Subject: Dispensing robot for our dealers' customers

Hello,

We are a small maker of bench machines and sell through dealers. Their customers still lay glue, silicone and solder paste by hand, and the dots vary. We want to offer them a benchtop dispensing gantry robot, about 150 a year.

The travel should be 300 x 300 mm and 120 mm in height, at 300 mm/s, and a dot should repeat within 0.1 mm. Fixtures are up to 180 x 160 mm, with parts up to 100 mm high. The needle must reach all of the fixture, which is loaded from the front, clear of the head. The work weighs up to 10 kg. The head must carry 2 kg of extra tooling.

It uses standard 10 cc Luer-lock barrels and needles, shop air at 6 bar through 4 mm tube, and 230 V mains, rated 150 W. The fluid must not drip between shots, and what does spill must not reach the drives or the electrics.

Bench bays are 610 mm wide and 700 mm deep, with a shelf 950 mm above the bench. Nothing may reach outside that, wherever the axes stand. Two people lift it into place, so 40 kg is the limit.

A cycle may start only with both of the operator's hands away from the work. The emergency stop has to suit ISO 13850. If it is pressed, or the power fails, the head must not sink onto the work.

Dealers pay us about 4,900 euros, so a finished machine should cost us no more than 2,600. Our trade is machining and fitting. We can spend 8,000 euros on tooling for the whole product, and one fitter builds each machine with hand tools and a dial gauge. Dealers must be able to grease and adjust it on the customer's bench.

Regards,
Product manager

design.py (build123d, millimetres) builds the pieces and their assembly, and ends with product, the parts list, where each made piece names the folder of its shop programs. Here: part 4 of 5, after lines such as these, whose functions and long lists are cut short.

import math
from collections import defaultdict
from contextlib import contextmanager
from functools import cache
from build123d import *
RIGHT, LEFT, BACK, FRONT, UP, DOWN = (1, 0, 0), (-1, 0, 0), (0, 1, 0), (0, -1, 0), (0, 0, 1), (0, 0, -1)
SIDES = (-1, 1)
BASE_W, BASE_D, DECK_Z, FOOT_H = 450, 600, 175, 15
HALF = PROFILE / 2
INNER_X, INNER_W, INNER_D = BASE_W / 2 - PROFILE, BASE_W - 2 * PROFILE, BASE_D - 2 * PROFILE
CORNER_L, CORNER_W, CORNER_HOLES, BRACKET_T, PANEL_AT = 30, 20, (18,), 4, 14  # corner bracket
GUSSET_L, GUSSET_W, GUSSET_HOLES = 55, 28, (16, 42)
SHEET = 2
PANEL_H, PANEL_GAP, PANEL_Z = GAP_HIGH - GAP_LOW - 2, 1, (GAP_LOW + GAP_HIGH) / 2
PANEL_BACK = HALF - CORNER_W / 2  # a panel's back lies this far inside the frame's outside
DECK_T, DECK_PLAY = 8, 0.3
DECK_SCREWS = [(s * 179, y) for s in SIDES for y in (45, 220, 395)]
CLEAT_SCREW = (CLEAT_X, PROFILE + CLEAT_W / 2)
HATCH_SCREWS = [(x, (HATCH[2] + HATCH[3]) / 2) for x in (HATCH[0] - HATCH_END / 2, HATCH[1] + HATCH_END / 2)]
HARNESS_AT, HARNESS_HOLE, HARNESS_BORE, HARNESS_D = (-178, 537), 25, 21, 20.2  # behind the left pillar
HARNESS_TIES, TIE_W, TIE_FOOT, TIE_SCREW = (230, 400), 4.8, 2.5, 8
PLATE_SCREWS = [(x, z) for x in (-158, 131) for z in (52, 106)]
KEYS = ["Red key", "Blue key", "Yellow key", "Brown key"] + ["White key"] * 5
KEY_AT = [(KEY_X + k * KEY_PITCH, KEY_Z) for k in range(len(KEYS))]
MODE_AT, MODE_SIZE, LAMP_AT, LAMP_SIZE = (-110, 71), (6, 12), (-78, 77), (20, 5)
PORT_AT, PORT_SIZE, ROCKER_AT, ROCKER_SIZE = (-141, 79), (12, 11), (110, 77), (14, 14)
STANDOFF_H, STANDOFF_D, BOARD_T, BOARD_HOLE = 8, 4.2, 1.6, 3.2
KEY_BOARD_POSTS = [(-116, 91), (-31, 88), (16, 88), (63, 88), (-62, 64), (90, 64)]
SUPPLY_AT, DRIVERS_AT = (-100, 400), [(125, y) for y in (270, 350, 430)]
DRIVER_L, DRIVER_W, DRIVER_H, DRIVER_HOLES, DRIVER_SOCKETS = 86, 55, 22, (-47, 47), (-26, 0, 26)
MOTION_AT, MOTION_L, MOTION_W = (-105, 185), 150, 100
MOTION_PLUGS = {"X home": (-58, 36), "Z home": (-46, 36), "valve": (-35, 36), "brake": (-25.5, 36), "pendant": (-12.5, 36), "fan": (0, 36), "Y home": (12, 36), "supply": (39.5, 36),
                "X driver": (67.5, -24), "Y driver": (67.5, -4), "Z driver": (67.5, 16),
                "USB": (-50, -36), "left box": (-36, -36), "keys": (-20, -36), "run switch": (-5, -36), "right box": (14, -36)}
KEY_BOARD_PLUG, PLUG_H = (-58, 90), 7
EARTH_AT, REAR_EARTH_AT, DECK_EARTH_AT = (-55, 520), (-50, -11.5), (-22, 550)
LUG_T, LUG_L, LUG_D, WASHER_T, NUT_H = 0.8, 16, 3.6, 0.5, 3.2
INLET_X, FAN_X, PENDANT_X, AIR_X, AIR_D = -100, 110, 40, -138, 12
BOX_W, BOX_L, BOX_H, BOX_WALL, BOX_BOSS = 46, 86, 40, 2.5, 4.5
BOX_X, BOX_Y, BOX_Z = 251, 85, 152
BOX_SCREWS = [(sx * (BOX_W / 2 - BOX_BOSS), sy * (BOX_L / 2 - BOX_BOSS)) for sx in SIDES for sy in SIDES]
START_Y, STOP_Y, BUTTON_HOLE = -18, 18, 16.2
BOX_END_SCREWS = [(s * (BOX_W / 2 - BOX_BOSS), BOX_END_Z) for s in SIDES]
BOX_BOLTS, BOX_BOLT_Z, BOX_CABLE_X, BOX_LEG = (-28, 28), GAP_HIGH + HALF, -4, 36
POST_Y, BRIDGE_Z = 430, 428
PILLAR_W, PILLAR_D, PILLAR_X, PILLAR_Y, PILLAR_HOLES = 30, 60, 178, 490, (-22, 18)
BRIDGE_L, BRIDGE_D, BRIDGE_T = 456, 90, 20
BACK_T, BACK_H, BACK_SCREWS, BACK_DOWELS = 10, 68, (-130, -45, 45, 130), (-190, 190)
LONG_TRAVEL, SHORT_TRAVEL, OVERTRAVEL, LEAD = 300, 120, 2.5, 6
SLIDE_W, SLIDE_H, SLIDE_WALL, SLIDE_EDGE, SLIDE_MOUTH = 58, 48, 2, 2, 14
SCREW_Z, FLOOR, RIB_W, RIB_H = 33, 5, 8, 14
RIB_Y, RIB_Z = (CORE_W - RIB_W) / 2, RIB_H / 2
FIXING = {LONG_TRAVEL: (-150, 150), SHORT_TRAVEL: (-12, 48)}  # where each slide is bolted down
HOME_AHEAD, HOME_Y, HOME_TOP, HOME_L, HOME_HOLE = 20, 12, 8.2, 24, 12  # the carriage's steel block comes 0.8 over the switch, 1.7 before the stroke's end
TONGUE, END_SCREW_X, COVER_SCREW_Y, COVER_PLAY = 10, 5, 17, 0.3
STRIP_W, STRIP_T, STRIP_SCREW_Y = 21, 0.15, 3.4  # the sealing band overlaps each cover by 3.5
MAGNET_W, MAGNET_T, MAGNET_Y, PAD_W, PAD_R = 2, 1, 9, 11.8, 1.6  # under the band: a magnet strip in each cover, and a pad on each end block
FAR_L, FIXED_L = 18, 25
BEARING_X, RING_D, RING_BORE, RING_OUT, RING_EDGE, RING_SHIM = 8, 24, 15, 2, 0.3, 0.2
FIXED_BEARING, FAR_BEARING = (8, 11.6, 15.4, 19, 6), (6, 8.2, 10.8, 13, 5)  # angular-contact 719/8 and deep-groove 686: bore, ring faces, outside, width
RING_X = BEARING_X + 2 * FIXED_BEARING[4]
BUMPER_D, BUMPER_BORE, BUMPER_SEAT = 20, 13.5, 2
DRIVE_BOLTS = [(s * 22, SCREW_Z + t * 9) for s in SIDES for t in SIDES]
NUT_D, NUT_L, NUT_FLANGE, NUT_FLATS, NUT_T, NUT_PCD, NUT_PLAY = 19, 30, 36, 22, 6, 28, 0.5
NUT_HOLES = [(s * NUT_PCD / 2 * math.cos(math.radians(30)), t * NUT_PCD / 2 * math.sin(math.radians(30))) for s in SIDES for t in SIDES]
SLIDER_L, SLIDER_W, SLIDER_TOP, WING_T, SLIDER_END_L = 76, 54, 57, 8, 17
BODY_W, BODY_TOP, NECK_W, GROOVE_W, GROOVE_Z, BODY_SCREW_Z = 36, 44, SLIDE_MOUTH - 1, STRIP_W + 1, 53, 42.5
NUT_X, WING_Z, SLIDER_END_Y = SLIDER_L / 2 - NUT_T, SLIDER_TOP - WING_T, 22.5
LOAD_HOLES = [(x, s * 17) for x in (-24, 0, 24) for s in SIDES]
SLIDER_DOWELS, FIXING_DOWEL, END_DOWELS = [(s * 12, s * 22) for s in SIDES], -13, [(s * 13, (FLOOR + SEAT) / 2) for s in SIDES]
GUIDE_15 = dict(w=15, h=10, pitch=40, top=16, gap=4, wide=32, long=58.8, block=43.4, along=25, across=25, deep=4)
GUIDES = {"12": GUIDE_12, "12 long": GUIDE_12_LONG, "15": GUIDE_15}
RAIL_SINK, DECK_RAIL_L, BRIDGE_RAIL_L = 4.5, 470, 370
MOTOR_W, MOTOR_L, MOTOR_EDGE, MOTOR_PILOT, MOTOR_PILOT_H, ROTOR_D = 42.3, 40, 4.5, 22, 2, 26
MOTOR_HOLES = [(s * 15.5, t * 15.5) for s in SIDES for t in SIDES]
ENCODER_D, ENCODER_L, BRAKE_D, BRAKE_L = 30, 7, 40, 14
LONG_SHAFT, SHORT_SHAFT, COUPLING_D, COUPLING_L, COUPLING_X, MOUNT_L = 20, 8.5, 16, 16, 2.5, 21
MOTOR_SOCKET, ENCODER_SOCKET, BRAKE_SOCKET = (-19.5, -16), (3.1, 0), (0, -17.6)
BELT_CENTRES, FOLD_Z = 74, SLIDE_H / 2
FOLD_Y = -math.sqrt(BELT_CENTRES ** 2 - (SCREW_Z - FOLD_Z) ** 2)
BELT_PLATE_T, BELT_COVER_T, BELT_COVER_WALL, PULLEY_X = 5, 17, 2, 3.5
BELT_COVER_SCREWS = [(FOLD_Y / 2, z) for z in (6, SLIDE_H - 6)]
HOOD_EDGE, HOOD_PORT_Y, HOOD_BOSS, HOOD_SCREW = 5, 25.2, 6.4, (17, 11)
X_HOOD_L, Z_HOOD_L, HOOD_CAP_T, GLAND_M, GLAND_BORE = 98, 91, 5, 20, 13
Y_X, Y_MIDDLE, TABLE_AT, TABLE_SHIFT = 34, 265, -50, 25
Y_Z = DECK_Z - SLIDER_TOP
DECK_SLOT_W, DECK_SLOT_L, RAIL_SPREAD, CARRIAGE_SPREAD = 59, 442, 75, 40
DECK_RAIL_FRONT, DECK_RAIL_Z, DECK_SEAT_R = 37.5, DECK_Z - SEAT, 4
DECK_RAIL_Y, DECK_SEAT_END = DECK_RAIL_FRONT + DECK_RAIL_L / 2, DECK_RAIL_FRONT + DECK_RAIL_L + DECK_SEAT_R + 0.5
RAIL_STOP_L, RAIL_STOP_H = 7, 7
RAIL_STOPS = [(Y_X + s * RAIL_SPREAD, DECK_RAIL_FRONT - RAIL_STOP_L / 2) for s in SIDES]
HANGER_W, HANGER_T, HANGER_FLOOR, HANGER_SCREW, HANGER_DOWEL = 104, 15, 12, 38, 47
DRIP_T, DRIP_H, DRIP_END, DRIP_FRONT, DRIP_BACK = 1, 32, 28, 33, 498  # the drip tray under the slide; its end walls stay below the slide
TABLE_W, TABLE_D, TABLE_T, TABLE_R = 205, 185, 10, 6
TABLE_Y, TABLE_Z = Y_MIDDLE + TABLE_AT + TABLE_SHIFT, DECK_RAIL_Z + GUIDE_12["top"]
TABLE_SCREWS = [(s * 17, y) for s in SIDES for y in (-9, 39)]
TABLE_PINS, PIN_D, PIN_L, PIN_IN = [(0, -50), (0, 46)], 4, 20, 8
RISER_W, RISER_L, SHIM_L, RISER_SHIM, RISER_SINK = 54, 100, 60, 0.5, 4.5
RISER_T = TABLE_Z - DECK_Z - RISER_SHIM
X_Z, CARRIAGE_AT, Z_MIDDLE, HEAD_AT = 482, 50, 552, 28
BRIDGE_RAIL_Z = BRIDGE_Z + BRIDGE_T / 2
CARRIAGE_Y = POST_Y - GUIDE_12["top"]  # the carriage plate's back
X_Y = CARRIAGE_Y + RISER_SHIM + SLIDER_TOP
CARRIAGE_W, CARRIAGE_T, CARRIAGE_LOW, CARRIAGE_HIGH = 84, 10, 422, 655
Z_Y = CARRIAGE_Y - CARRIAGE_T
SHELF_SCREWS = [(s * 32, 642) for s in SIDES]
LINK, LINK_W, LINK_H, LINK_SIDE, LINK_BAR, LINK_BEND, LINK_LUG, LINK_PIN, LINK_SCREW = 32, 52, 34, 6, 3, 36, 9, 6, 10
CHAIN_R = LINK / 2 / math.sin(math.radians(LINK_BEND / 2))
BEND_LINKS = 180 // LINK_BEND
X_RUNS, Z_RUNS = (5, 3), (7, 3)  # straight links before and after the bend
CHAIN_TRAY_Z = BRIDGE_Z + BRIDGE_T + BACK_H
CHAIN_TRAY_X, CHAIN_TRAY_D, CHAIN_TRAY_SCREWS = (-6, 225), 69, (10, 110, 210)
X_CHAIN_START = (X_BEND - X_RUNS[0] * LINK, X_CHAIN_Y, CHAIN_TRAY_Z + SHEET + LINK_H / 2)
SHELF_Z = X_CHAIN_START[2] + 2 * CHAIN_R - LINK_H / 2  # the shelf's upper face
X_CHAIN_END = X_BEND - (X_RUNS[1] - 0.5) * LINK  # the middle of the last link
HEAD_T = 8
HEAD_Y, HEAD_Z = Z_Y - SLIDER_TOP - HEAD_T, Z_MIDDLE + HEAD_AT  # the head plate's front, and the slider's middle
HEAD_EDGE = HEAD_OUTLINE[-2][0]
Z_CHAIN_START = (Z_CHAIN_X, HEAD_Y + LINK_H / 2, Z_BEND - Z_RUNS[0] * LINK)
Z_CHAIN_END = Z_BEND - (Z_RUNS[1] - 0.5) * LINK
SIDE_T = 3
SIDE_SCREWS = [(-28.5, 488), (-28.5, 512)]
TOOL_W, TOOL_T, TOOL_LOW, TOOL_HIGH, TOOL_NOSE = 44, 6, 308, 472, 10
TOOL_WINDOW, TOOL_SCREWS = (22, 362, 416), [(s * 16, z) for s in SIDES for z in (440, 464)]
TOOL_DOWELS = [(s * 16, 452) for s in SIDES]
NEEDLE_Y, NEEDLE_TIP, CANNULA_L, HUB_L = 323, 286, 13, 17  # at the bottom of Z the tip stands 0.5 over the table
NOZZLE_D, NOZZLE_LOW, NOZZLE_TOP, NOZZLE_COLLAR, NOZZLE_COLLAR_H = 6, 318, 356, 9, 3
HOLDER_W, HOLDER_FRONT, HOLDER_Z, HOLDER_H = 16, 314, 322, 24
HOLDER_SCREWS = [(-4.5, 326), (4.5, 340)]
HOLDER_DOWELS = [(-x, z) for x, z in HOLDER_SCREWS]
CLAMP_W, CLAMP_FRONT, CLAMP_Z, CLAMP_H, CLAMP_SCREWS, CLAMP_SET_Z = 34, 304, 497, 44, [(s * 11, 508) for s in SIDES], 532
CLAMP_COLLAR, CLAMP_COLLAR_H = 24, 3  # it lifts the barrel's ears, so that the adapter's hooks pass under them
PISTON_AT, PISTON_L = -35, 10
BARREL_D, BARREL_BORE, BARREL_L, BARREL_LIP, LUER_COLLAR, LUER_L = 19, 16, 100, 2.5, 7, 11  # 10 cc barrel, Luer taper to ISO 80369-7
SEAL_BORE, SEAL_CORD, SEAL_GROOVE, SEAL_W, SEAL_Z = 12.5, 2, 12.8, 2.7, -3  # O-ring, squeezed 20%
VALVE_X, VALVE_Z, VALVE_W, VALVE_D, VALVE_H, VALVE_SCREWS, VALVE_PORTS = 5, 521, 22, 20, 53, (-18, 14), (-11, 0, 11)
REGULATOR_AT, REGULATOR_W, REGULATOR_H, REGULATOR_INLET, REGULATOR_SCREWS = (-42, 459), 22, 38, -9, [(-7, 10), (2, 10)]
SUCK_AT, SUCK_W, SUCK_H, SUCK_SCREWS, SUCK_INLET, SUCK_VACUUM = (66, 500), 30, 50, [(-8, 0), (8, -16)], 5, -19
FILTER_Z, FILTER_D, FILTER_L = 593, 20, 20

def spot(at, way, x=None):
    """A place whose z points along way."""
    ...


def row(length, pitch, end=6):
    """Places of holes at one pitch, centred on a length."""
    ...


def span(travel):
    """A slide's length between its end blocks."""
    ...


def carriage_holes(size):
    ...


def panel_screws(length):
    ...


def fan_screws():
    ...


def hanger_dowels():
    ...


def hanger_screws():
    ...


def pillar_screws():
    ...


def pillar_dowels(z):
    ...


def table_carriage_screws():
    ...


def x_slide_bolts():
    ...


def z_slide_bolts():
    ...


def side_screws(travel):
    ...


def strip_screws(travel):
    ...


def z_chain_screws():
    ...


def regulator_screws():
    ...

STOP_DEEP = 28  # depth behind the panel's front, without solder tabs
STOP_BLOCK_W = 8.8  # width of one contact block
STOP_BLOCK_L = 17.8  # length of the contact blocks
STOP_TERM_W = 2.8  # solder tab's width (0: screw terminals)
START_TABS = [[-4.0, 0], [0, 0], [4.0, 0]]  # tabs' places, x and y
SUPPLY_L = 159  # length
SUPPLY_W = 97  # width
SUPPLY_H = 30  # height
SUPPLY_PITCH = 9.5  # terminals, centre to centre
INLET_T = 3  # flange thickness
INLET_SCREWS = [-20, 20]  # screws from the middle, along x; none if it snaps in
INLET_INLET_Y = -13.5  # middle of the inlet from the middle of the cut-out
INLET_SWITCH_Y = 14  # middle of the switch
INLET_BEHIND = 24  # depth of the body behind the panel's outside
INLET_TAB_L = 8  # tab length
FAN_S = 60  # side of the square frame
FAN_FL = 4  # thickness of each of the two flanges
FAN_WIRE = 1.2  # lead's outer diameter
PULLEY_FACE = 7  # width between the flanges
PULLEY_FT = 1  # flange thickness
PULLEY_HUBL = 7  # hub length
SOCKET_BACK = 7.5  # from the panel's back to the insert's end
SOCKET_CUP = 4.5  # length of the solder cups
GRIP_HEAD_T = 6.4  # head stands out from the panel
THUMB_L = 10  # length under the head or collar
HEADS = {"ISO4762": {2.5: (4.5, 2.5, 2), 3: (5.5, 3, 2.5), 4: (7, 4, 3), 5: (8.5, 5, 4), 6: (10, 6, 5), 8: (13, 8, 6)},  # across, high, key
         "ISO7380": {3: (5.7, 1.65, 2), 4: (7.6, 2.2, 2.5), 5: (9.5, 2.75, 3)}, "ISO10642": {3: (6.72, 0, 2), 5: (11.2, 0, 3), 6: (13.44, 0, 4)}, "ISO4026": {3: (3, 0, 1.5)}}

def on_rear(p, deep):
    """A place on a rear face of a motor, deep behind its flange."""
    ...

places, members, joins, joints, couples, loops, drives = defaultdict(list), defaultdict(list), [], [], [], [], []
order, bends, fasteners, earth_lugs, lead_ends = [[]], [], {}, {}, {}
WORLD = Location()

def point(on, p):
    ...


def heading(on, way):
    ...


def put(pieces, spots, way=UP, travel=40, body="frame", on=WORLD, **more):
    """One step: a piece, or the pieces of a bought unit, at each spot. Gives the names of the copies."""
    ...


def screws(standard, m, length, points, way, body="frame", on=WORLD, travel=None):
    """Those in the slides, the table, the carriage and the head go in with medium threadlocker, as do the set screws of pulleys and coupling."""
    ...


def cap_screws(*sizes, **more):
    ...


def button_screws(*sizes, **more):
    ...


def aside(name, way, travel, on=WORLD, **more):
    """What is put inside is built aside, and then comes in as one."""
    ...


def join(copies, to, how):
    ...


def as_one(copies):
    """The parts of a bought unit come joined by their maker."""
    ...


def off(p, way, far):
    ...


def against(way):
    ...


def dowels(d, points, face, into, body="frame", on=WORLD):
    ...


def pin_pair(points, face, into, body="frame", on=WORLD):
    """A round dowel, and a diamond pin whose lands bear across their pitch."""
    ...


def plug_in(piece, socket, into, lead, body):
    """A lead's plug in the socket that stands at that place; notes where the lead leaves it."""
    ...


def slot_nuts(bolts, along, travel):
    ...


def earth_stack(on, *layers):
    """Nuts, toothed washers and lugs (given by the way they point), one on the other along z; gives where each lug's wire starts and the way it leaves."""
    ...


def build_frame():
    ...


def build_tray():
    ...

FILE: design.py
def build_slide(axis, on, travel, at, fixed, moving):
    """One covered ball-screw slide, with its slider at `at` from the middle of its stroke."""
    size, half, name = ("Long" if travel == LONG_TRAVEL else "Short"), span(travel) / 2, axis.lower()
    spindle, motor = f"{name} screw", f"{name} rotor"
    still, slides, turns = dict(body=fixed, on=on), dict(body=moving, on=on), dict(body=spindle, on=on)
    along = lambda x, way=RIGHT: spot((x, 0, SCREW_Z), way, BACK)
    far_end, outer = Pos(-half, 0, 0) * Rot(0, 0, 180), half + FIXED_L

    base = put(f"{size} base", WORLD, **still)[0]
    pin_pair([(x, FIXING_DOWEL, 0) for x in FIXING[travel]], DOWN, base, **still)
    for s in SIDES:
        dowels(3, [(s * half, *p) for p in END_DOWELS], (s, 0, 0), base, **still)
    put(f"{size} rail", Pos(0, 0, FLOOR), **still)
    cap_screws(3, 10, [(x, 0, FLOOR + GUIDE_15["h"] - RAIL_SINK) for x in row(2 * half - 2, GUIDE_15["pitch"])], UP, **still)
    put(f"{size} rail carriage", Pos(at, 0, FLOOR), RIGHT, 2 * half, **slides)
    with aside(f"{axis} screw and slider", UP, 60, on):
        with aside(f"{axis} ball screw", UP, 60, on):
            screw = put(f"{size} ball screw", Pos(0, 0, SCREW_Z), **turns)[0]
            nut = put(f"{size} ball nut", Pos(at + NUT_X, 0, SCREW_Z), RIGHT, 2 * half, **slides)[0]
        slider = put("Slider", Pos(at, 0, 0), LEFT, 2 * half, **slides)[0]
        dowels(4, [(at + x, y, SLIDER_TOP) for x, y in SLIDER_DOWELS], UP, slider, **slides)
        cap_screws(3, 12, [(at + NUT_X + NUT_T, y, SCREW_Z + z) for y, z in NUT_HOLES], RIGHT, **slides)
    cap_screws(3, 25, [(at + x, y, BODY_SCREW_Z) for x, y in carriage_holes("15")], UP, **slides)

    with aside(f"{axis} bearing block", RIGHT, 80, on):
        housing = put("Bearing block", Pos(half, 0, 0), **still)[0]
        join(put("Bumper", along(half + BUMPER_SEAT, LEFT), LEFT, 10, **still), housing, "glue")
    cap_screws(4, 20, [(half + 12, s * RIB_Y, RIB_Z) for s in SIDES], RIGHT, **still)
    # A matched pair, back to back: its inner rings are ground short, so that the lock nut preloads it with 30 N as it draws them together.
    # The screw has no end float, and each bearing takes 1.9 kN of thrust at rest, against 400 N at the motor's stall.
    for k in range(2):
        put(["Fixed bearing inner", "Fixed bearing outer"], along(half + BEARING_X + k * FIXED_BEARING[4]), RIGHT, 50, [spindle, fixed], on)
    put("Lock nut", along(half + RING_X), RIGHT, 40, **turns)
    put("Bearing ring", along(half + RING_X), RIGHT, 40, **still)
    put("Bearing shim", along(outer + RING_OUT - RING_SHIM), RIGHT, 25, **still)
    ring = put(["Far bearing inner", "Far bearing outer"], along(-half - BEARING_X, LEFT), LEFT, 15, [spindle, fixed], on)
    join(ring[:1], screw, "press")
    join(put("Circlip", spot((-half - BEARING_X - FAR_BEARING[4], 0, SCREW_Z), LEFT, BACK), UP, 15, **turns), screw, "snap")
    with aside(f"{axis} far block", LEFT, 50, on):
        far = put("Far block", far_end, **still)[0]
        join(put("Bumper", along(-half - BUMPER_SEAT), RIGHT, 10, **still), far, "glue")
    cap_screws(4, 20, [(-half - 12, s * RIB_Y, RIB_Z) for s in SIDES], LEFT, **still)

    def close():
        put("Home switch", Pos(travel / 2 + HOME_AHEAD, HOME_Y, HOME_TOP), DOWN, 15, **still)
        put("Home switch nut", spot((travel / 2 + HOME_AHEAD, HOME_Y, 0), DOWN), DOWN, 20, **still)
        for s in SIDES:
            turn = Rot(0, 0, 90 - 90 * s)
            with aside(f"{axis} cover {SIDES.index(s) + 1}", (0, s, 0), 40, on):
                cover = put(f"{size} cover", turn, **still)[0]
                join(put(f"{size} magnet strip", Pos(0, s * MAGNET_Y, SLIDE_H), UP, 5, **still), cover, "glue")
            button_screws(3, 8, [(t * (half + END_SCREW_X), s * COVER_SCREW_Y, SLIDE_H) for t in SIDES], UP, **still)
            screws("ISO10642", 3, 6, [(x, s * SLIDE_W / 2, RIB_Z + 2) for x in side_screws(travel)], (0, s, 0), **still)
        guides = [slider]
        for s in SIDES:
            guides += put("Slider end", Location((at + s * SLIDER_L / 2, 0, SLIDE_H), 90 - 90 * s), **slides)
            cap_screws(2.5, 12, [(at + s * (SLIDER_L / 2 + 7), t * SLIDER_END_Y, WING_Z + WING_T / 2) for t in SIDES], (s, 0, 0), travel=26, **slides)
        band = put(f"{size} strip", Pos(0, 0, SLIDE_H), in_place="threaded", **still)[0]  # through both slider ends
        button_screws(3, 5, [(*p, SLIDE_H + STRIP_T) for p in strip_screws(travel)], UP, **still)
        bends.extend([band, guide] for guide in guides)

    if travel == LONG_TRAVEL:  # the motor lies beside the slide
        put("Belt plate", Pos(outer, 0, 0), RIGHT, **still)
        cap_screws(4, 30, [(half, y, z) for y, z in DRIVE_BOLTS], LEFT, **still)
        close()
        shaft = spot((outer, FOLD_Y, FOLD_Z), RIGHT, BACK)
        by = put(["Motor stator", "Motor rotor", "Motor encoder"], shaft, LEFT, 30, [fixed, motor, fixed], on)
        plug_in("Motor plug", on * shaft * on_rear(MOTOR_SOCKET, MOTOR_L), by[0], axis + " motor", fixed)
        plug_in("Encoder plug", on * shaft * on_rear(ENCODER_SOCKET, MOTOR_L + ENCODER_L), by[2], axis + " encoder", fixed)
        cap_screws(3, 8, [(outer + BELT_PLATE_T, FOLD_Y + y, FOLD_Z + z) for y, z in MOTOR_HOLES], RIGHT, **still)
        across = Vector(0, FOLD_Y, FOLD_Z - SCREW_Z)
        wheels = [put(["Pulley", "Pulley set screws"], spot((outer + PULLEY_X, y, z), RIGHT, across), RIGHT, 25, body, on)[0]
                  for y, z, body in ((0, SCREW_Z, spindle), (FOLD_Y, FOLD_Z, motor))]
        belt = put("Belt", spot((outer + PULLEY_X + PULLEY_HUBL + PULLEY_FT + PULLEY_FACE / 2, 0, SCREW_Z), RIGHT, across), in_place="wound", **still)[0]
        joints.append({"name": motor, "type": "hinge", "on": fixed, "moves": motor, "at": point(on, (outer, FOLD_Y, FOLD_Z)), "axis": heading(on, RIGHT)})
        belted = [{"follows": motor, "drive": spindle, "between": wheels[::-1], "belt": belt}]
        if axis == "X":
            with aside("X motor cover", LEFT, 80, on):
                hood_at = on * Pos(outer, FOLD_Y, FOLD_Z) * Rot(0, 0, 180)
                build_hood("X motor cover", X_HOOD_L, "Motor connector", hood_at, fixed)
            button_screws(3, 12, [(outer + BELT_PLATE_T, FOLD_Y + s * HOOD_PORT_Y, FOLD_Z) for s in SIDES], RIGHT, **still)
        put("Belt cover", Pos(outer + BELT_PLATE_T, 0, 0), RIGHT, 25, **still)
        cap_screws(3, 16, [(outer + BELT_PLATE_T + BELT_COVER_T - 5.5, y, z) for y, z in BELT_COVER_SCREWS], RIGHT, **still)
    else:  # the motor stands in line
        belted, hood_at = [], on * Pos(outer, 0, SCREW_Z)
        put(["Coupling", "Coupling screws"], Pos(outer + COUPLING_X, 0, SCREW_Z), RIGHT, 20, **turns)
        with aside("Z motor", RIGHT, 40, on):
            put("Motor mount", WORLD, body=fixed, on=hood_at)
            shaft = along(outer + MOUNT_L, LEFT)
            by = put(["Z motor stator", "Z motor rotor", "Z motor brake", "Z motor encoder"], shaft, RIGHT, 30, [fixed, spindle, fixed, fixed], on)
            cap_screws(3, 16, [(MOUNT_L - 12, y, z) for y, z in MOTOR_HOLES], LEFT, fixed, hood_at)
        cap_screws(4, 35, [(half, y, z) for y, z in DRIVE_BOLTS], LEFT, **still)
        close()
        plug_in("Motor plug", on * shaft * on_rear(MOTOR_SOCKET, MOTOR_L), by[0], "Z motor", fixed)
        plug_in("Coil plug", on * shaft * on_rear(BRAKE_SOCKET, MOTOR_L + BRAKE_L), by[2], "brake", fixed)
        plug_in("Encoder plug", on * shaft * on_rear(ENCODER_SOCKET, MOTOR_L + BRAKE_L + ENCODER_L), by[3], "Z encoder", fixed)
        with aside("Z motor cover", RIGHT, 100, on):
            build_hood("Z motor cover", Z_HOOD_L, "Cable gland", hood_at, fixed)
        for s in SIDES:
            button_screws(3, 6, [(HOOD_SCREW[0], s * SLIDE_W / 2, HOOD_SCREW[1])], (0, s, 0), fixed, hood_at)

    sense = round(sum(heading(on, RIGHT)))  # every axis counts along the frame's own
    joints.insert(0, {"name": name, "type": "slide", "on": fixed, "moves": moving, "at": point(on, (at, 0, SCREW_Z)), "axis": [abs(v) for v in heading(on, RIGHT)],
                      "range": [-travel / 2 - sense * at, travel / 2 - sense * at]})
    joints.append({"name": spindle, "type": "hinge", "on": fixed, "moves": spindle, "at": point(on, (half, 0, SCREW_Z)), "axis": heading(on, RIGHT)})
    couples.extend([{"follows": spindle, "drive": name, "ratio": -sense * 360 / LEAD, "between": [screw, nut], "unit": True}] + belted)
    # A third of the motor's 0.42 N m through the 6 mm lead at 90% gives 130 N, half of it 200 N; 3000 rpm gives 300 mm/s.
    # The winding (3 A, 0.9 mH, 0.5 ohm) has 31 V of back EMF at that speed; on 24 V it still gives 0.135 N m there, or 127 N, where Z needs 77 N with its payload.
    drives.append({"joint": name, "by": by[:2], "rated": 130, "peak": 200, "speed": 300, "brake": axis == "Z"})


def build_hood(piece, length, outlet, on, body):
    put(piece, WORLD, body=body, on=on)
    put("Motor cap", Pos(length, 0, 0), RIGHT, 20, body, on)
    button_screws(3, 12, [(length + HOOD_CAP_T, s * HOOD_PORT_Y, 0) for s in SIDES], RIGHT, body, on)
    put(outlet, spot((length + HOOD_CAP_T, 0, 0), RIGHT), RIGHT, 20, body, on)


def build_guide(name, size, on, length, carriages, body):
    g = GUIDES[size]
    put(f"{name} rail", WORLD, on=on)
    cap_screws(3, 10, [(x, 0, g["h"] - RAIL_SINK) for x in row(length, g["pitch"])], UP, on=on)
    for x in carriages:
        put(f"{name} carriage", Pos(x, 0, 0), RIGHT, length, body, on)


Y_SLIDE = spot((Y_X, Y_MIDDLE, Y_Z), UP, BACK)
X_SLIDE = spot((0, X_Y, X_Z), FRONT, LEFT)
Z_SLIDE = spot((CARRIAGE_AT, Z_Y, Z_MIDDLE), FRONT, UP)


def build_deck():
    with aside("deck", UP, 120):
        deck = put("Deck", Pos(0, 0, DECK_Z))[0]
        join(put("Cable bush", Pos(*HARNESS_AT, DECK_Z)), deck, "snap")
        under = spot((*DECK_EARTH_AT, DECK_Z - DECK_T), DOWN, FRONT)
        earth_lugs["deck"] = earth_stack(under, "Lock washer", 0)
        button_screws(4, 8, [(0, 0, WASHER_T + LUG_T)], UP, on=under)
        for s in SIDES:
            build_guide("Deck", "12", spot((Y_X + s * RAIL_SPREAD, DECK_RAIL_Y, DECK_RAIL_Z), UP, BACK), DECK_RAIL_L, [TABLE_Y - DECK_RAIL_Y + t * CARRIAGE_SPREAD for t in SIDES], "table")
        put("Rail stop", [Pos(*p, DECK_RAIL_Z) for p in RAIL_STOPS])
        button_screws(3, 12, [(*p, DECK_RAIL_Z + RAIL_STOP_H) for p in RAIL_STOPS], UP)
        for k, s in enumerate(SIDES):
            with aside(f"pillar {k + 1}", UP, 40):
                pillar = put("Pillar", Pos(s * PILLAR_X, PILLAR_Y, DECK_Z))[0]
                dowels(4, [pillar_dowels(DECK_Z)[k]], DOWN, pillar)
                dowels(4, [pillar_dowels(BRIDGE_Z)[k]], UP, pillar)
        screws("ISO10642", 6, 20, [(*p, DECK_Z - DECK_T) for p in pillar_screws()], DOWN)
        for z in HARNESS_TIES:
            foot = spot((HARNESS_AT[0], PILLAR_Y + PILLAR_D / 2, z), BACK, UP)
            put("Harness tie", WORLD, on=foot)
            button_screws(4, 8, [(-TIE_SCREW, 0, TIE_FOOT)], UP, on=foot)
        with aside("Y slide", DOWN, 80):
            build_slide("Y", Y_SLIDE, LONG_TRAVEL, TABLE_AT, "frame", "table")
            for hanger, p in zip(put("Hanger", [Pos(Y_X, Y_MIDDLE + y, Y_Z) for y in FIXING[LONG_TRAVEL]], DOWN, 60), hanger_dowels()):
                dowels(4, [p], UP, hanger)
            cap_screws(4, 20, [(x, s * RIB_Y, -HANGER_FLOOR) for x in FIXING[LONG_TRAVEL] for s in SIDES], DOWN, on=Y_SLIDE)
        screws("ISO10642", 5, 16, [(*p, DECK_Z) for p in hanger_screws()], UP)
        put("Drip tray", Pos(Y_X, Y_MIDDLE, Y_Z - DRIP_H), DOWN)
        for s in SIDES:
            button_screws(4, 8, [(Y_X + s * (HANGER_W / 2 + DRIP_T), Y_MIDDLE + y, Y_Z - HANGER_FLOOR / 2) for y in FIXING[LONG_TRAVEL]], (s, 0, 0))
    button_screws(5, 16, [(*p, DECK_Z) for p in DECK_SCREWS + [CLEAT_SCREW]], UP)
    put("Hatch cover", Pos(0, 0, DECK_Z))
    button_screws(4, 8, [(*p, DECK_Z + SHEET) for p in HATCH_SCREWS], UP)
    on = Pos(Y_X, TABLE_Y, TABLE_Z)
    put("Riser shim", Pos(TABLE_AT, 0, SLIDER_TOP), body="table", on=Y_SLIDE)
    put("Riser", Pos(TABLE_AT, 0, SLIDER_TOP + RISER_SHIM), body="table", on=Y_SLIDE)
    cap_screws(4, 16, [(TABLE_AT + x, y, SLIDER_TOP + RISER_SHIM + RISER_T - RISER_SINK) for x, y in LOAD_HOLES if x], UP, "table", Y_SLIDE)
    with aside("table", UP, 40):
        table = put("Table", WORLD, body="table", on=on)[0]
        join(put("Locating pin", [Pos(*p, TABLE_T - PIN_IN) for p in TABLE_PINS], UP, 15, "table", on), table, "press")
    cap_screws(3, 8, [(*p, TABLE_T - 5) for p in table_carriage_screws()], UP, "table", on)
    cap_screws(4, 16, [(*p, TABLE_T - 4.5) for p in TABLE_SCREWS], UP, "table", on)


def build_bridge():
    top = BRIDGE_Z + BRIDGE_T
    for s in SIDES:
        x = s * (INNER_X + HALF)
        with aside(f"post {SIDES.index(s) + 1}", UP, 40):
            put("Post", Pos(x, POST_Y + HALF, DECK_Z))
            slot_nuts([((x, POST_Y, DECK_Z + z), FRONT) for z in GUSSET_HOLES], DOWN, 60)
        put("Post bracket", spot((x, POST_Y, DECK_Z), UP, FRONT))
        cap_screws(5, 12, [(x, POST_Y - y, DECK_Z + BRACKET_T) for y in GUSSET_HOLES], UP)
        cap_screws(5, 12, [(x, POST_Y - BRACKET_T, DECK_Z + z) for z in GUSSET_HOLES], FRONT)
    with aside("bridge", UP, 40):
        put("Bridge plate", Pos(0, POST_Y, BRIDGE_Z))
        with aside("back plate", UP, 20):
            back = put("Back plate", Pos(0, X_Y, top))[0]
            pin_pair([(x, X_Y + BACK_T / 2, top) for x in BACK_DOWELS], DOWN, back)
        cap_screws(5, 25, [(x, X_Y + BACK_T / 2, BRIDGE_Z + 6) for x in BACK_SCREWS], DOWN)
        build_guide("Bridge", "12 long", spot((0, POST_Y, BRIDGE_RAIL_Z), FRONT, RIGHT), BRIDGE_RAIL_L, [CARRIAGE_AT], "carriage")
    cap_screws(8, 25, [(s * (INNER_X + HALF), POST_Y + HALF, top - 10) for s in SIDES], UP)
    cap_screws(6, 25, [(*p, top - 7) for p in pillar_screws()], UP)
    with aside("X slide", FRONT, 80):
        build_slide("X", X_SLIDE, LONG_TRAVEL, -CARRIAGE_AT, "frame", "carriage")
    cap_screws(4, 20, [(x, X_Y + BACK_T, z) for x, z in x_slide_bolts()], BACK)
    on = spot((CARRIAGE_AT, CARRIAGE_Y, X_Z), FRONT, RIGHT)
    put("Riser shim", Pos(0, 0, -RISER_SHIM), body="carriage", on=on)
    put("Carriage plate", WORLD, body="carriage", on=on)
    cap_screws(4, 12, [(x, y, CARRIAGE_T - 5) for x, y in LOAD_HOLES if x], UP, "carriage", on)
    cap_screws(3, 8, [(x, y + BRIDGE_RAIL_Z - X_Z, CARRIAGE_T - 5) for x, y in carriage_holes("12 long")], UP, "carriage", on)
    with aside("Z slide", FRONT, 80):
        build_slide("Z", Z_SLIDE, SHORT_TRAVEL, HEAD_AT, "carriage", "head")
    cap_screws(4, 20, [(x, z - X_Z, 0) for x, z in z_slide_bolts()], DOWN, "carriage", on)


def at_head(x, y, z):
    return CARRIAGE_AT + x, y, z


def head_screws(kind, m, length, points, y, way):
    return kind(m, length, [at_head(x, y, z) for x, z in points], way, "head")


REGULATOR = at_head(REGULATOR_AT[0], HEAD_Y - SIDE_T, REGULATOR_AT[1])
REGULATOR_TOP = off(off(REGULATOR, FRONT, REGULATOR_W / 2), UP, REGULATOR_H / 2)
VALVE = at_head(VALVE_X, CLAMP_FRONT, VALVE_Z)
SUCK = at_head(SUCK_AT[0], HEAD_Y, SUCK_AT[1])
FILTER = at_head(HEAD_EDGE, HEAD_Y + HEAD_T / 2, FILTER_Z)
INLET_ELBOW = Pos(*VALVE) * spot((-VALVE_W / 2, -VALVE_D / 2, 0), LEFT, UP)
OUTLET_ELBOW = Pos(*VALVE) * spot((VALVE_W / 2, -VALVE_D / 2, 0), RIGHT, UP)
SHOT_ELBOW = Pos(*VALVE) * spot((VALVE_W / 2, -VALVE_D / 2, VALVE_PORTS[0]), RIGHT, BACK)
EXHAUST_ELBOW = Pos(*VALVE) * spot((-VALVE_W / 2, -VALVE_D / 2, VALVE_PORTS[0]), LEFT, DOWN)
VACUUM_ELBOW = Pos(*SUCK) * spot((-SUCK_W / 2, -SUCK_W / 2, SUCK_VACUUM), LEFT, FRONT)
HOSE_FITTING = Pos(*SUCK) * spot((SUCK_W / 2, -SUCK_W / 2, SUCK_INLET), RIGHT, UP)
BARREL_TOP = CLAMP_Z + CLAMP_H + CLAMP_COLLAR_H
BARREL = at_head(0, NEEDLE_Y, BARREL_TOP)
LUER = off(BARREL, DOWN, BARREL_L + LUER_COLLAR)


def build_head():
    plate = lambda y: spot(at_head(0, y, HEAD_Z), FRONT, RIGHT)
    on_plate = dict(body="head")
    with aside("head plate", FRONT, 40):
        head_plate = put("Head plate", plate(HEAD_Y + HEAD_T), **on_plate)[0]
        dowels(3, [at_head(x, HEAD_Y, z) for x, z in TOOL_DOWELS], FRONT, head_plate, "head")
        put("Barrel clamp", Pos(*at_head(0, NEEDLE_Y, CLAMP_Z)), FRONT, **on_plate)
        head_screws(cap_screws, 4, 10, CLAMP_SCREWS, HEAD_Y + HEAD_T - 4.5, BACK)
    head_screws(cap_screws, 4, 16, [(y, HEAD_Z + x) for x, y in LOAD_HOLES], HEAD_Y, FRONT)
    with aside("tool plate", FRONT, 15):
        put("Tool plate", plate(HEAD_Y), **on_plate)
        with aside("needle holder", FRONT, 15):
            holder = put("Needle holder", Pos(*at_head(0, NEEDLE_Y, HOLDER_Z)), **on_plate)[0]
            dowels(3, [at_head(x, HEAD_Y - TOOL_T, z) for x, z in HOLDER_DOWELS], BACK, holder, "head")
        head_screws(button_screws, 3, 12, HOLDER_SCREWS, HEAD_Y, BACK)
        nozzle = put("Nozzle", Pos(*at_head(0, NEEDLE_Y, NEEDLE_TIP)), UP, 40, **on_plate)[0]
        put("Needle lock", Pos(*at_head(0, NEEDLE_Y, NEEDLE_TIP)), DOWN, 15, **on_plate)
        screws("ISO4026", 3, 6, [at_head(0, NEEDLE_Y - NOZZLE_D / 2 - 6, HOLDER_Z + HOLDER_H / 2)], FRONT, "head")
    head_screws(button_screws, 4, 12, TOOL_SCREWS, HEAD_Y - TOOL_T, FRONT)
    join(put("Needle", Pos(*at_head(0, NEEDLE_Y, NEEDLE_TIP)), DOWN, 10, **on_plate), nozzle, "press")
    with aside("head bracket", FRONT, 60):
        put("Head bracket", plate(HEAD_Y), **on_plate)
        with aside("regulator", FRONT, 30):
            as_one(put(["Regulator", "Regulator knob"], Pos(*REGULATOR), **on_plate))
            as_one(put(["Gauge stem", "Gauge case", "Gauge dial", "Gauge pointer"], spot(off(REGULATOR, FRONT, REGULATOR_W), FRONT, RIGHT), FRONT, 15, **on_plate)[1:])
            as_one(put(["Hand valve stem", "Hand valve"], Pos(*REGULATOR_TOP), UP, 10, **on_plate))
            put("Fitting", spot(off(REGULATOR, UP, REGULATOR_INLET), BACK), BACK, 10, **on_plate)
        head_screws(button_screws, 3, 8, regulator_screws(), HEAD_Y, BACK)
        put("Chain end", chain_places(*Z_CHAIN)[0], BACK, **on_plate)
        head_screws(button_screws, 3, 6, z_chain_screws(), HEAD_Y - SIDE_T, FRONT)
    head_screws(button_screws, 4, 10, SIDE_SCREWS, HEAD_Y - SIDE_T, FRONT)
    with aside("barrel", UP, 120):
        barrel = put("Barrel", Pos(*BARREL), **on_plate)[0]
        # The taper is drawn in by a Luer lock's thread, which is left out
        join(put("Luer connector", Pos(*LUER), DOWN, 10, **on_plate), barrel, "press")
        join(put("Piston", Pos(*off(BARREL, UP, PISTON_AT)), UP, 50, **on_plate), barrel, "press")
        with aside("barrel adapter", UP, 15, turn={"at": BARREL, "axis": UP, "angle": 90}):
            adapter = put("Barrel adapter", Pos(*BARREL), **on_plate)[0]
            seal = put("Adapter seal", Pos(*off(BARREL, UP, SEAL_Z)), DOWN, 10, **on_plate)
        for gripped in (adapter, barrel):
            join(seal, gripped, "press")
    put("Thumb screw", spot(at_head(BARREL_D / 2 + THUMB_L, NEEDLE_Y, CLAMP_SET_Z), RIGHT), RIGHT, THUMB_L, **on_plate)
    with aside("solenoid valve", FRONT, 30):
        valve = put("Solenoid valve", Pos(*VALVE), **on_plate)[0]
        plug_in("Coil plug", Pos(*VALVE) * Pos(0, -VALVE_D / 2, VALVE_H / 2), valve, "valve", "head")
        put("Silencer", INLET_ELBOW * Pos(VALVE_PORTS[2], 0, 0), LEFT, 10, **on_plate)
        put("Vacuum elbow", EXHAUST_ELBOW, LEFT, 5, **on_plate)
        put("Inlet elbow", INLET_ELBOW, LEFT, 10, **on_plate)
        put("Inlet elbow", SHOT_ELBOW, RIGHT, 10, **on_plate)
        put("Outlet elbow", OUTLET_ELBOW, RIGHT, 10, **on_plate)
    head_screws(cap_screws, 3, 20, [(VALVE_X, VALVE_Z + z) for z in VALVE_SCREWS], CLAMP_FRONT - VALVE_D + 4, FRONT)
    with aside("suck-back valve", FRONT, 60):
        as_one(put(["Suck back valve", "Suck back knob"], Pos(*SUCK), **on_plate))
        put("Hose fitting", HOSE_FITTING, RIGHT, 10, **on_plate)
        put("Vacuum elbow", VACUUM_ELBOW, LEFT, 10, **on_plate)
        put("Silencer", spot(off(SUCK, FRONT, SUCK_W), FRONT, UP), FRONT, 10, **on_plate)
    head_screws(cap_screws, 3, 35, [(SUCK_AT[0] + x, SUCK_AT[1] + z) for x, z in SUCK_SCREWS], HEAD_Y - SUCK_W, FRONT)
    put("Line filter", Pos(*FILTER), RIGHT, **on_plate)
    cap_screws(3, 25, [off(FILTER, RIGHT, FILTER_D)], RIGHT, "head")


X_CHAIN, Z_CHAIN = (spot(X_CHAIN_START, UP, RIGHT), X_RUNS), (spot(Z_CHAIN_START, BACK, UP), Z_RUNS)
chain_bodies = {}


def halve(f, low, high):
    """Where a rising function passes zero."""
    for _ in range(32):
        middle = (low + high) / 2
        low, high = (middle, high) if f(middle) < 0 else (low, middle)
    return low


def chain_turns(runs, pulled=0):
    """Each link's direction in degrees, when the chain's far end has moved by pulled along its first run."""
    count, rest = sum(runs) + BEND_LINKS, [0] * runs[0] + [LINK_BEND * (k + 0.5) for k in range(BEND_LINKS)] + [180] * runs[1]
    if not pulled:
        return rest

    def pivots(bend):
        def track(s):
            a = min(max(s - bend, 0) / CHAIN_R, math.pi)
            return min(s, bend) + CHAIN_R * math.sin(a) - max(s - bend - math.pi * CHAIN_R, 0), CHAIN_R * (1 - math.cos(a))
        run = [0]
        for _ in range(count):
            run.append(halve(lambda s: math.dist(track(s), track(run[-1])) - LINK, run[-1], run[-1] + 2 * LINK))
        return [track(s) for s in run]
    p = pivots(halve(lambda bend: pivots(bend)[-1][0] - (runs[0] - runs[1]) * LINK - pulled, 0, count * LINK))
    return [math.degrees(math.atan2(abs(b[1] - a[1]), b[0] - a[0])) for a, b in zip(p, p[1:])]


def chain_places(start, runs):
    spots, x, z = [], 0, 0
    for turn in chain_turns(runs):
        spots.append(start * Pos(x, 0, z) * Rot(0, -turn, 0))
        x, z = x + LINK * math.cos(math.radians(turn)), z + LINK * math.sin(math.radians(turn))
    return spots


def build_chain(name, start, runs, first):
    """The links between the two ends, each hinged on the one before; the last closes on the carriage."""
    spots, turns, axis = chain_places(start, runs), chain_turns(runs), heading(start, FRONT)
    bodies = chain_bodies[name] = [first] + [f"{name} chain {k}" for k in range(1, len(spots) - 1)] + ["carriage"]
    for k in range(1, len(spots) - 1):
        put("Chain link", spots[k], body=bodies[k], in_place="threaded")  # each link is snapped onto the last
        bent = turns[k] - turns[k - 1]
        joints.append({"name": bodies[k], "type": "hinge", "on": bodies[k - 1], "moves": bodies[k], "at": point(spots[k], (0, 0, 0)), "axis": axis, "range": [-bent, LINK_BEND - bent], "limp": True})
    loops.append({"between": bodies[-2:], "at": point(spots[-1], (0, 0, 0)), "axis": axis})


def build_chains():
    x_spots, z_spots = chain_places(*X_CHAIN), chain_places(*Z_CHAIN)
    with aside("chain tray", UP, 40):
        put("Chain tray", Pos(0, X_Y, CHAIN_TRAY_Z))
        put("Chain end", x_spots[0])
        button_screws(3, 5, [point(x_spots[0], (LINK / 2, s * LINK_SCREW, -LINK_H / 2 - SHEET)) for s in SIDES], DOWN)
    button_screws(4, 10, [(x, X_Y + BACK_T / 2, CHAIN_TRAY_Z + SHEET) for x in CHAIN_TRAY_SCREWS], UP)
    with aside("chain shelf", BACK, 40):
        put("Chain shelf", Pos(CARRIAGE_AT, CARRIAGE_Y, SHELF_Z), body="carriage")
        for last, way in ((x_spots[-1], DOWN), (z_spots[-1], FRONT)):
            put("Chain end", last, against(way), body="carriage")
            button_screws(3, 5, [point(last, (LINK / 2, s * LINK_SCREW, LINK_H / 2 + SHEET)) for s in SIDES], way, "carriage")
    button_screws(4, 10, [(CARRIAGE_AT + x, CARRIAGE_Y + SHEET, z) for x, z in SHELF_SCREWS], BACK, "carriage")
    build_chain("x", *X_CHAIN, "frame")
    build_chain("z", *Z_CHAIN, "head")
    put("Cable connector", Z_PLUG, body="carriage", in_place="threaded")  # its halves are crimped to the cables and screwed together


Z_PLUG = spot((113, 430, 799), (0.3, 0, 1))
FRONT_PANEL = spot((0, PANEL_BACK, PANEL_Z), FRONT, RIGHT)
REAR_PANEL = spot((0, BASE_D - PANEL_BACK + SHEET, PANEL_Z), FRONT, RIGHT)


def on_panel(p, z):
    return p[0], p[1] - PANEL_Z, z

def build_panels():
    on = FRONT_PANEL
    with aside("control panel", FRONT, 40):
        put("Front panel", WORLD, on=on)
        with aside("control plate", DOWN, 20, on):
            plate = put("Control plate", Pos(0, 0, -SHEET), on=on)[0]
            join(put("Standoff", [spot(on_panel(p, 0), DOWN) for p in KEY_BOARD_POSTS], UP, 10, on=on), plate, "press")
            join(put("Clinch nut", [spot(on_panel(p, -SHEET), DOWN) for p in PLATE_SCREWS], DOWN, 5, on=on), plate, "press")
            join(put("Fascia", WORLD, on=on), plate, "glue")  # with transfer tape
            with aside("key board", DOWN, 20, on):
                board = put("Key board", Pos(0, 0, -STANDOFF_H - BOARD_T), on=on)[0]
                for piece, p in [*zip(KEYS, KEY_AT), ("Mode switch", MODE_AT), ("Status lamp", LAMP_AT)]:
                    join(put(piece, Pos(*on_panel(p, -STANDOFF_H)), UP, 10, on=on), board, "solder")
            button_screws(3, 6, [on_panel(p, -STANDOFF_H - BOARD_T) for p in KEY_BOARD_POSTS], DOWN, on=on)
            for piece, p in (("USB socket", PORT_AT), ("Run switch", ROCKER_AT)):
                join(put(piece, Pos(*on_panel(p, 0)), UP, 25, on=on), plate, "snap")
        screws("ISO10642", 3, 6, [on_panel(p, SHEET) for p in PLATE_SCREWS], UP, on=on)
    button_screws(4, 6, [(*p, SHEET) for p in panel_screws(INNER_W)], UP, on=on)
    on = REAR_PANEL
    with aside("rear panel", BACK, 50):
        put("Rear panel", WORLD, on=on)
        put(["Inlet", "Inlet rocker"], spot((INLET_X, 0, 0), DOWN, LEFT), DOWN, 40, on=on)
        proud = HEADS["ISO10642"][3][0] / 2 - 3.2  # the inlet's countersinks are 6.4 across
        screws("ISO10642", 3, 10, [(INLET_X + x, 0, -INLET_T - proud) for x in INLET_SCREWS], DOWN, on=on)
        put("Nylon insert nut 3", [Pos(INLET_X + x, 0, SHEET) for x in INLET_SCREWS], UP, 10, on=on)
        put("Earth stud", spot((*REAR_EARTH_AT, 0), DOWN), DOWN, 20, on=on)
        earth_lugs["rear"] = earth_stack(on * Pos(*REAR_EARTH_AT, SHEET), "Lock washer", 180, "Nut", 0, "Lock washer", "Nut")
        put(["Fan frame", "Fan rotor"], Pos(FAN_X, 0, SHEET) * Rot(0, 0, -90), on=on)
        for x, y in fan_screws():
            put("Nylon insert nut 4", Pos(x, y, SHEET + FAN_FL), (math.copysign(1, x - FAN_X), 0, 0), 15, on=on)
        button_screws(4, 12, [(*p, 0) for p in fan_screws()], DOWN, on=on)
        as_one(put(["Socket shell", "Socket insert", "Socket pins"], spot((PENDANT_X, 0, SHEET), DOWN, LEFT), UP, 20, on=on))
        put("Socket nut", spot((PENDANT_X, 0, SHEET), DOWN, LEFT), DOWN, 15, on=on)
        put("Air inlet", spot((AIR_X, 0, 0), DOWN), DOWN, 20, on=on)
        put("Air inlet nut", Pos(AIR_X, 0, SHEET), UP, 15, on=on)
    button_screws(4, 6, [(*p, 0) for p in panel_screws(INNER_W)], DOWN, on=on)
    for s, side in zip(SIDES, ("left", "right")):
        out, face = (s, 0, 0), s * (BASE_W / 2 - PANEL_BACK + SHEET)
        with aside(f"{side} panel", out, 30):
            panel = put("Side panel", spot((face - SHEET * (s > 0), BASE_D / 2, PANEL_Z), RIGHT, BACK))[0]
            join(put("Strain relief", spot((face, BOX_Y, PANEL_Z), out, BACK), out, 12), panel, "snap")
        button_screws(4, 6, [(face, BASE_D / 2 + y, PANEL_Z + z) for y, z in panel_screws(INNER_D)], out)
        on = Pos(s * BOX_X, BOX_Y, BOX_Z)
        with aside(f"{side} button box", out, 30):
            bracket = put("Box bracket", Rot(0, 0, 90 - 90 * s), on=on)[0]
            join(put("Strain relief", Pos(s * BOX_CABLE_X, 0, 0), UP, 12, on=on), bracket, "snap")
            with aside(f"{side} buttons", UP, 50):
                put("Stop box" if s > 0 else "Start box", WORLD, on=on)
                put("Start collar", Pos(0, START_Y, BOX_H), on=on)
                put(["Start body", "Start button"], Pos(0, START_Y, BOX_H + SHEET), UP, 60, on=on)
                put("Start nut", Pos(0, START_Y, BOX_H), DOWN, 50, on=on)
                if s > 0:
                    put(["Stop body", "Stop head"], Pos(0, STOP_Y, BOX_H), on=on)
                    put("Stop nut", Pos(0, STOP_Y, BOX_H), DOWN, 50, on=on)
                    put("Stop contacts", Pos(0, STOP_Y, BOX_H), DOWN, 50, on=on)
            button_screws(3, 8, [(*p, -SHEET) for p in BOX_SCREWS], DOWN, on=on)
            put("Box end", spot((0, -BOX_L / 2, 0), FRONT, RIGHT), FRONT, on=on)
            button_screws(3, 6, [(x, -BOX_L / 2 - SHEET, z) for x, z in BOX_END_SCREWS], FRONT, on=on)
        button_screws(5, 10, [(s * (BASE_W / 2 + SHEET), BOX_Y + y, BOX_BOLT_Z) for y in BOX_BOLTS], out)


for stage in (build_frame, build_tray, build_deck, build_bridge, build_head, build_chains, build_panels):
    stage()


# ---------------------------------------------------------------- cables and hoses

def bent(body, d, *corners, radius=4):
    """Points along straight runs between corners, each rounded with a radius of so many diameters."""
    corners = [Vector(p) for p in corners]
    ways = [(b - a).normalized() for a, b in zip(corners, corners[1:])]
    back = [0] + [radius * d * math.tan(math.radians(a.get_angle(b)) / 2) for a, b in zip(ways, ways[1:])] + [0]
    points = []
    for k, way in enumerate(ways):
        first, last = corners[k] + way * back[k], corners[k + 1] - way * back[k + 1]
        assert (last - first).dot(way) > -0.01, f"no room to bend at {corners[k]}"
        points += [(body, p, way) for p in ([first, last] if (last - first).length > 1 else [first])]
    return points


def cable(d, finish, points):
    cables.append({"d": d, "finish": finish, "through": [[body, [round(v, 2) for v in p], [round(v, 3) for v in way]] for body, p, way in points]})


def plug(name):
    """Where a cable leaves its plug on the motion board."""
    x, y = MOTION_PLUGS[name]
    return MOTION_AT[0] + x, MOTION_AT[1] + y, FOOT_H - SHEET + STANDOFF_H + BOARD_T + PLUG_H


def driver_socket(axis, k):
    """0 supply and steps, 1 encoder, 2 motor."""
    x, y = DRIVERS_AT["XYZ".index(axis)]
    return x + DRIVER_SOCKETS[k], y + DRIVER_W / 2 - 5, FOOT_H + 17


def terminal(k):
    """The supply's screws: 0 and 1 plus, 2 and 3 minus, 4 earth, 5 neutral, 6 live."""
    return SUPPLY_AT[0] + SUPPLY_W / 2 - 3 - (k + 0.5) * SUPPLY_PITCH, SUPPLY_AT[1] + SUPPLY_L / 2 - 5, FOOT_H + SUPPLY_H - 11.5


def level(p, z):
    return p[0], p[1], z


def through_chain(name, start, runs, lane):
    return [(body, point(at, (LINK / 2, lane, 0)), heading(at, RIGHT)) for body, at in zip(chain_bodies[name], chain_places(start, runs))]


def up_to_bridge(start, z, place, slant=0):
    """Corners from a plug in the base, along the tray at height z, to the foot of its place in the deck's bush; and that place."""
    x, y = HARNESS_AT[0] + place[0], HARNESS_AT[1] + place[1]
    return [start, level(start, z), (x, start[1] + slant, z), (x, y, z)], (x, y)


def to_carriage(d, corners, riser, lane):
    """Up behind the left pillar, and through the X chain; gives the points, and where they leave the chain."""
    x, y, z = X_CHAIN_START
    points = bent("frame", d, *corners, (*riser, z), (riser[0] + 40, riser[1], z), (x - 40, y + lane, z), (x, y + lane, z)) + through_chain("x", *X_CHAIN, lane)
    return points, (X_CHAIN_END - LINK / 2, y + lane, z + 2 * CHAIN_R)


def to_head(d, leaves, lane):
    """From the X chain through the Z chain; gives the points, and where they leave it."""
    x, y, z = Z_CHAIN_START
    inlet = (x + lane, y + 2 * CHAIN_R, Z_CHAIN_END - LINK / 2)
    low = inlet[2] - 36
    points = bent("carriage", d, leaves, (leaves[0] - 45, leaves[1], leaves[2]), (inlet[0], leaves[1] - 12, low), level(inlet, low), inlet)
    return points + [(body, p, against(way)) for body, p, way in through_chain("z", *Z_CHAIN, lane)[::-1]], (x + lane, y, z)


def wire_mains():
    rear, wire = BASE_D - PANEL_BACK + SHEET, 2.4
    tab = lambda x, z: (INLET_X + x, rear - INLET_BEHIND - INLET_TAB_L, PANEL_Z + z)
    for s, k, colour in ((-1, 6, "brown"), (1, 5, "blue")):
        pin, feed, out, end = tab(s * 7, INLET_INLET_Y - 2), tab(s * 4, INLET_SWITCH_Y - 3.5), tab(s * 4, INLET_SWITCH_Y + 3.5), terminal(k)
        cable(wire, colour + " plastic", bent("frame", wire, pin, off(pin, FRONT, 12), off(feed, FRONT, 12), feed))  # the live pin's tab lies behind the fuse
        cable(3.2, colour + " plastic", bent("frame", 3.2, out, off(out, FRONT, 14), off(end, BACK, 28), end))  # double-insulated
    (incoming, onward), (from_rear, to_deck, to_supply), (deck,) = (earth_lugs[name] for name in ("rear", "tray", "deck"))
    pin, end = tab(0, INLET_INLET_Y + 2), terminal(4)
    for corners in ([pin, off(pin, FRONT, 24), (off(*incoming, 17)[0], pin[1] - 24, pin[2]), off(*incoming, 17), incoming[0]],
                    [onward[0], off(*onward, 17), off(off(*onward, 17), FRONT, 34), off(*from_rear, 24), from_rear[0]],
                    [to_supply[0], (end[0], *to_supply[0][1:]), off(end, BACK, 24), end],
                    [to_deck[0], (deck[0][0], *to_deck[0][1:]), (deck[0][0], to_deck[0][1], deck[0][2]), deck[0]]):
        cable(wire, "green plastic", bent("frame", wire, *corners))
    bond = [off(terminal(k), UP, 2.2) for k in (3, 4)]  # the 24 V minus is earthed
    cable(1.5, "black plastic", bent("frame", 1.5, bond[0], *[off(p, BACK, 13) for p in bond], bond[1], radius=3.1))
    for k, s, colour in ((1, -1, "red"), (2, 1, "black")):
        start, end = terminal(k), off(plug("supply"), RIGHT, s * 2)
        x, y = SUPPLY_AT[0] + SUPPLY_W / 2 + 10 + s * 2, start[1] + 18 + s * 2
        cable(wire, colour + " plastic", bent("frame", wire, start, (start[0], y, start[2]), (x, y, start[2]), (x, end[1] + 70, start[2]), (end[0], end[1] + 25, 46), level(end, 46), end))


def wire_base():
    for axis in "XYZ":
        start, end = plug(axis + " driver"), driver_socket(axis, 0)
        cable(6, GREY, bent("frame", 6, start, level(start, 57), level(end, 57), end))
    for d, k, end in ((6, 2, lead_ends["Y motor"]), (5, 1, lead_ends["Y encoder"])):
        start = driver_socket("Y", k)
        cable(d, BLACK, bent("frame", d, start, level(start, end[2]), off(end, FRONT, 25), end))
    start, end = plug("Y home"), point(Y_SLIDE, (LONG_TRAVEL / 2 + HOME_AHEAD, HOME_Y, HOME_TOP - HOME_L))
    low, high, inside, outside = Y_Z - DRIP_H + 4.5, Y_Z + 6, Y_X - HANGER_W / 2 + 12, Y_X - HANGER_W / 2 - 14  # it leaves the drip tray over its rim
    cable(3, BLACK, bent("frame", 3, start, level(start, 65), *[(x, end[1], z) for x, z in ((outside, 65), (outside, high), (inside, high), (inside, low))], level(end, low), end, radius=3.5))
    for s, colour in PAIR:
        start, end = off(plug("fan"), RIGHT, s * 1.25), point(REAR_PANEL, (FAN_X - FAN_S / 2, s * FAN_WIRE / 2, SHEET + 1))
        x = end[0] - 12 + s
        cable(FAN_WIRE, colour, bent("frame", FAN_WIRE, start, level(start, 52), (x, end[1] - 100, 52), (x, end[1] - 40, end[2]), (x, end[1], end[2]), end))
        start, end = off(plug("run switch"), RIGHT, s * 1.25), point(FRONT_PANEL, on_panel((ROCKER_AT[0] + s * 3.5, ROCKER_AT[1]), -16))
        cable(1.6, colour, bent("frame", 1.6, start, level(start, 52), off(end, BACK, 40), end))
    start, end = plug("pendant"), point(REAR_PANEL, (PENDANT_X, 0, SHEET + SOCKET_BACK + SOCKET_CUP))
    cable(4, GREY, bent("frame", 4, start, level(start, 58), (start[0], start[1] + 50, 58), (end[0], DRIP_BACK - 20, 58), off(end, FRONT, 50), end))
    for name, d, p, deep in (("USB", 4, PORT_AT, 16), ("keys", 4, KEY_BOARD_PLUG, STANDOFF_H + BOARD_T + PLUG_H)):
        start, end = plug(name), point(FRONT_PANEL, on_panel(p, -deep))
        cable(d, GREY, bent("frame", d, start, level(start, 52), off(end, BACK, 40), end))
    for s, name in zip(SIDES, ("left box", "right box")):
        start, x, floor, high = plug(name), s * (BOX_X + BOX_CABLE_X), BOX_Z + GRIP_HEAD_T - 0.2, BOX_Z + BOX_H - STOP_DEEP - 1
        cable(6, BLACK, bent("frame", 6, start, level(start, PANEL_Z), (start[0] + s * 60, BOX_Y, PANEL_Z), (x, BOX_Y, PANEL_Z), (x, BOX_Y, floor), radius=3.1))
        reach = STOP_BLOCK_L / 2 - 0.8 * STOP_TERM_W
        for k in (0, 1):
            core = (x + (k - 0.5) * 1.4, BOX_Y - 1.4, floor)
            cable(1.2, PAIR[k][1], bent("frame", 1.2, core, level(core, high), (s * BOX_X + START_TABS[k][0], BOX_Y + START_Y + 1.4, high)))
        for t in SIDES if s > 0 else ():  # two cores to each of the stop button's contacts
            u, near, far = BOX_X + t * STOP_BLOCK_W / 2, (x + t * 0.7, BOX_Y + 1.4, floor), (x + t * 2, BOX_Y + 0.2, floor)
            cable(1.2, PAIR[0][1], bent("frame", 1.2, near, level(near, high), (u, BOX_Y + STOP_Y - reach, high), radius=3.1))
            cable(1.2, PAIR[1][1], bent("frame", 1.2, far, level(far, high), (u + t * 4, BOX_Y + STOP_Y - reach, high), (u, BOX_Y + STOP_Y + reach, high), radius=3.1))


def cores(gland, end, d, drops):
    """A cable's sheath ends in the Z cover's gland; its cores, a pair at each drop, go on over the encoder and down to their plug."""
    out = (Vector(level(end, 0)) - Vector(level(gland, 0))).normalized()
    for drop in drops:
        for s, colour in PAIR:
            shift = out * (sum(drops) / len(drops) - drop) + out.cross(Vector(UP)) * s * (d + 0.1) / 2
            first, last = (tuple(Vector(p) + shift) for p in (gland, end))
            cable(d, colour, bent("carriage", d, first, level(first, gland[2] - drop), level(last, gland[2] - drop), last, radius=3.05))


def wire_bridge():
    outer = span(LONG_TRAVEL) / 2 + FIXED_L
    for d, k, z, place, side in ((6, 2, 80, (0, 6.5), -2.6), (5, 1, 73, (-6.2, 0), ENCODER_SOCKET[0])):
        corners, riser = up_to_bridge(driver_socket("X", k), z, place)
        gland = point(X_SLIDE, (outer - X_HOOD_L, FOLD_Y + side, FOLD_Z))
        end = lead_ends["X motor" if k == 2 else "X encoder"]
        turn = gland[0] + 72
        cable(d, BLACK, bent("frame", d, *corners, (*riser, gland[2]), (turn, riser[1], gland[2]), (turn, gland[1], gland[2]), gland) + [("frame", end, LEFT)])
    corners, riser = up_to_bridge(plug("X home"), 50, (-1, -6.5), 30)
    end = point(X_SLIDE, (LONG_TRAVEL / 2 + HOME_AHEAD, HOME_Y, HOME_TOP - HOME_L))
    cable(3, BLACK, bent("frame", 3, *corners, (*riser, end[2]), off(end, BACK, 12), end))

    hood_top = point(Z_SLIDE, (span(SHORT_TRAVEL) / 2 + FIXED_L + Z_HOOD_L, 0, SCREW_Z))
    for lead, d, start, z, place, lane, (u, v) in (("Z motor", 6, driver_socket("Z", 2), 80, (0, 0), -2, (-2.6, 0)),
                                                   ("Z encoder", 5, driver_socket("Z", 1), 73, (6.2, 0), 4.5, (ENCODER_SOCKET[0], 0)),
                                                   ("brake", 3, plug("brake"), 60, (-5.5, -5.5), -7.5, (0, 4.8))):
        points, leaves = to_carriage(d, *up_to_bridge(start, z, place), lane)
        way, gland = heading(Z_PLUG, UP), (hood_top[0] - u, hood_top[1] - v, hood_top[2])
        below, above = [[a + b for a, b in zip(point(Z_PLUG, (0, 0, k)), (u, v, 0))] for k in (-50, 48)]
        x, top = leaves[0] - 26, above[2]
        cable(d, BLACK, points + bent("carriage", d, leaves, (x, leaves[1], leaves[2]), (x, leaves[1], leaves[2] + 50), below, above, level(gland, top), lead_ends[lead] if lead == "Z encoder" else gland))
        if lead == "Z motor":
            cores(gland, lead_ends[lead], 1.6, (4.9, 6.7))
        if lead == "brake":
            cores(gland, lead_ends[lead], 1.2, (3.9,))
    points, leaves = to_carriage(3, *up_to_bridge(plug("Z home"), 55, (5.5, -5.5), 30), -12)
    end = point(Z_SLIDE, (SHORT_TRAVEL / 2 + HOME_AHEAD, HOME_Y, HOME_TOP - HOME_L))
    cable(3, BLACK, points + bent("carriage", 3, leaves, (end[0], leaves[1], end[2]), end))
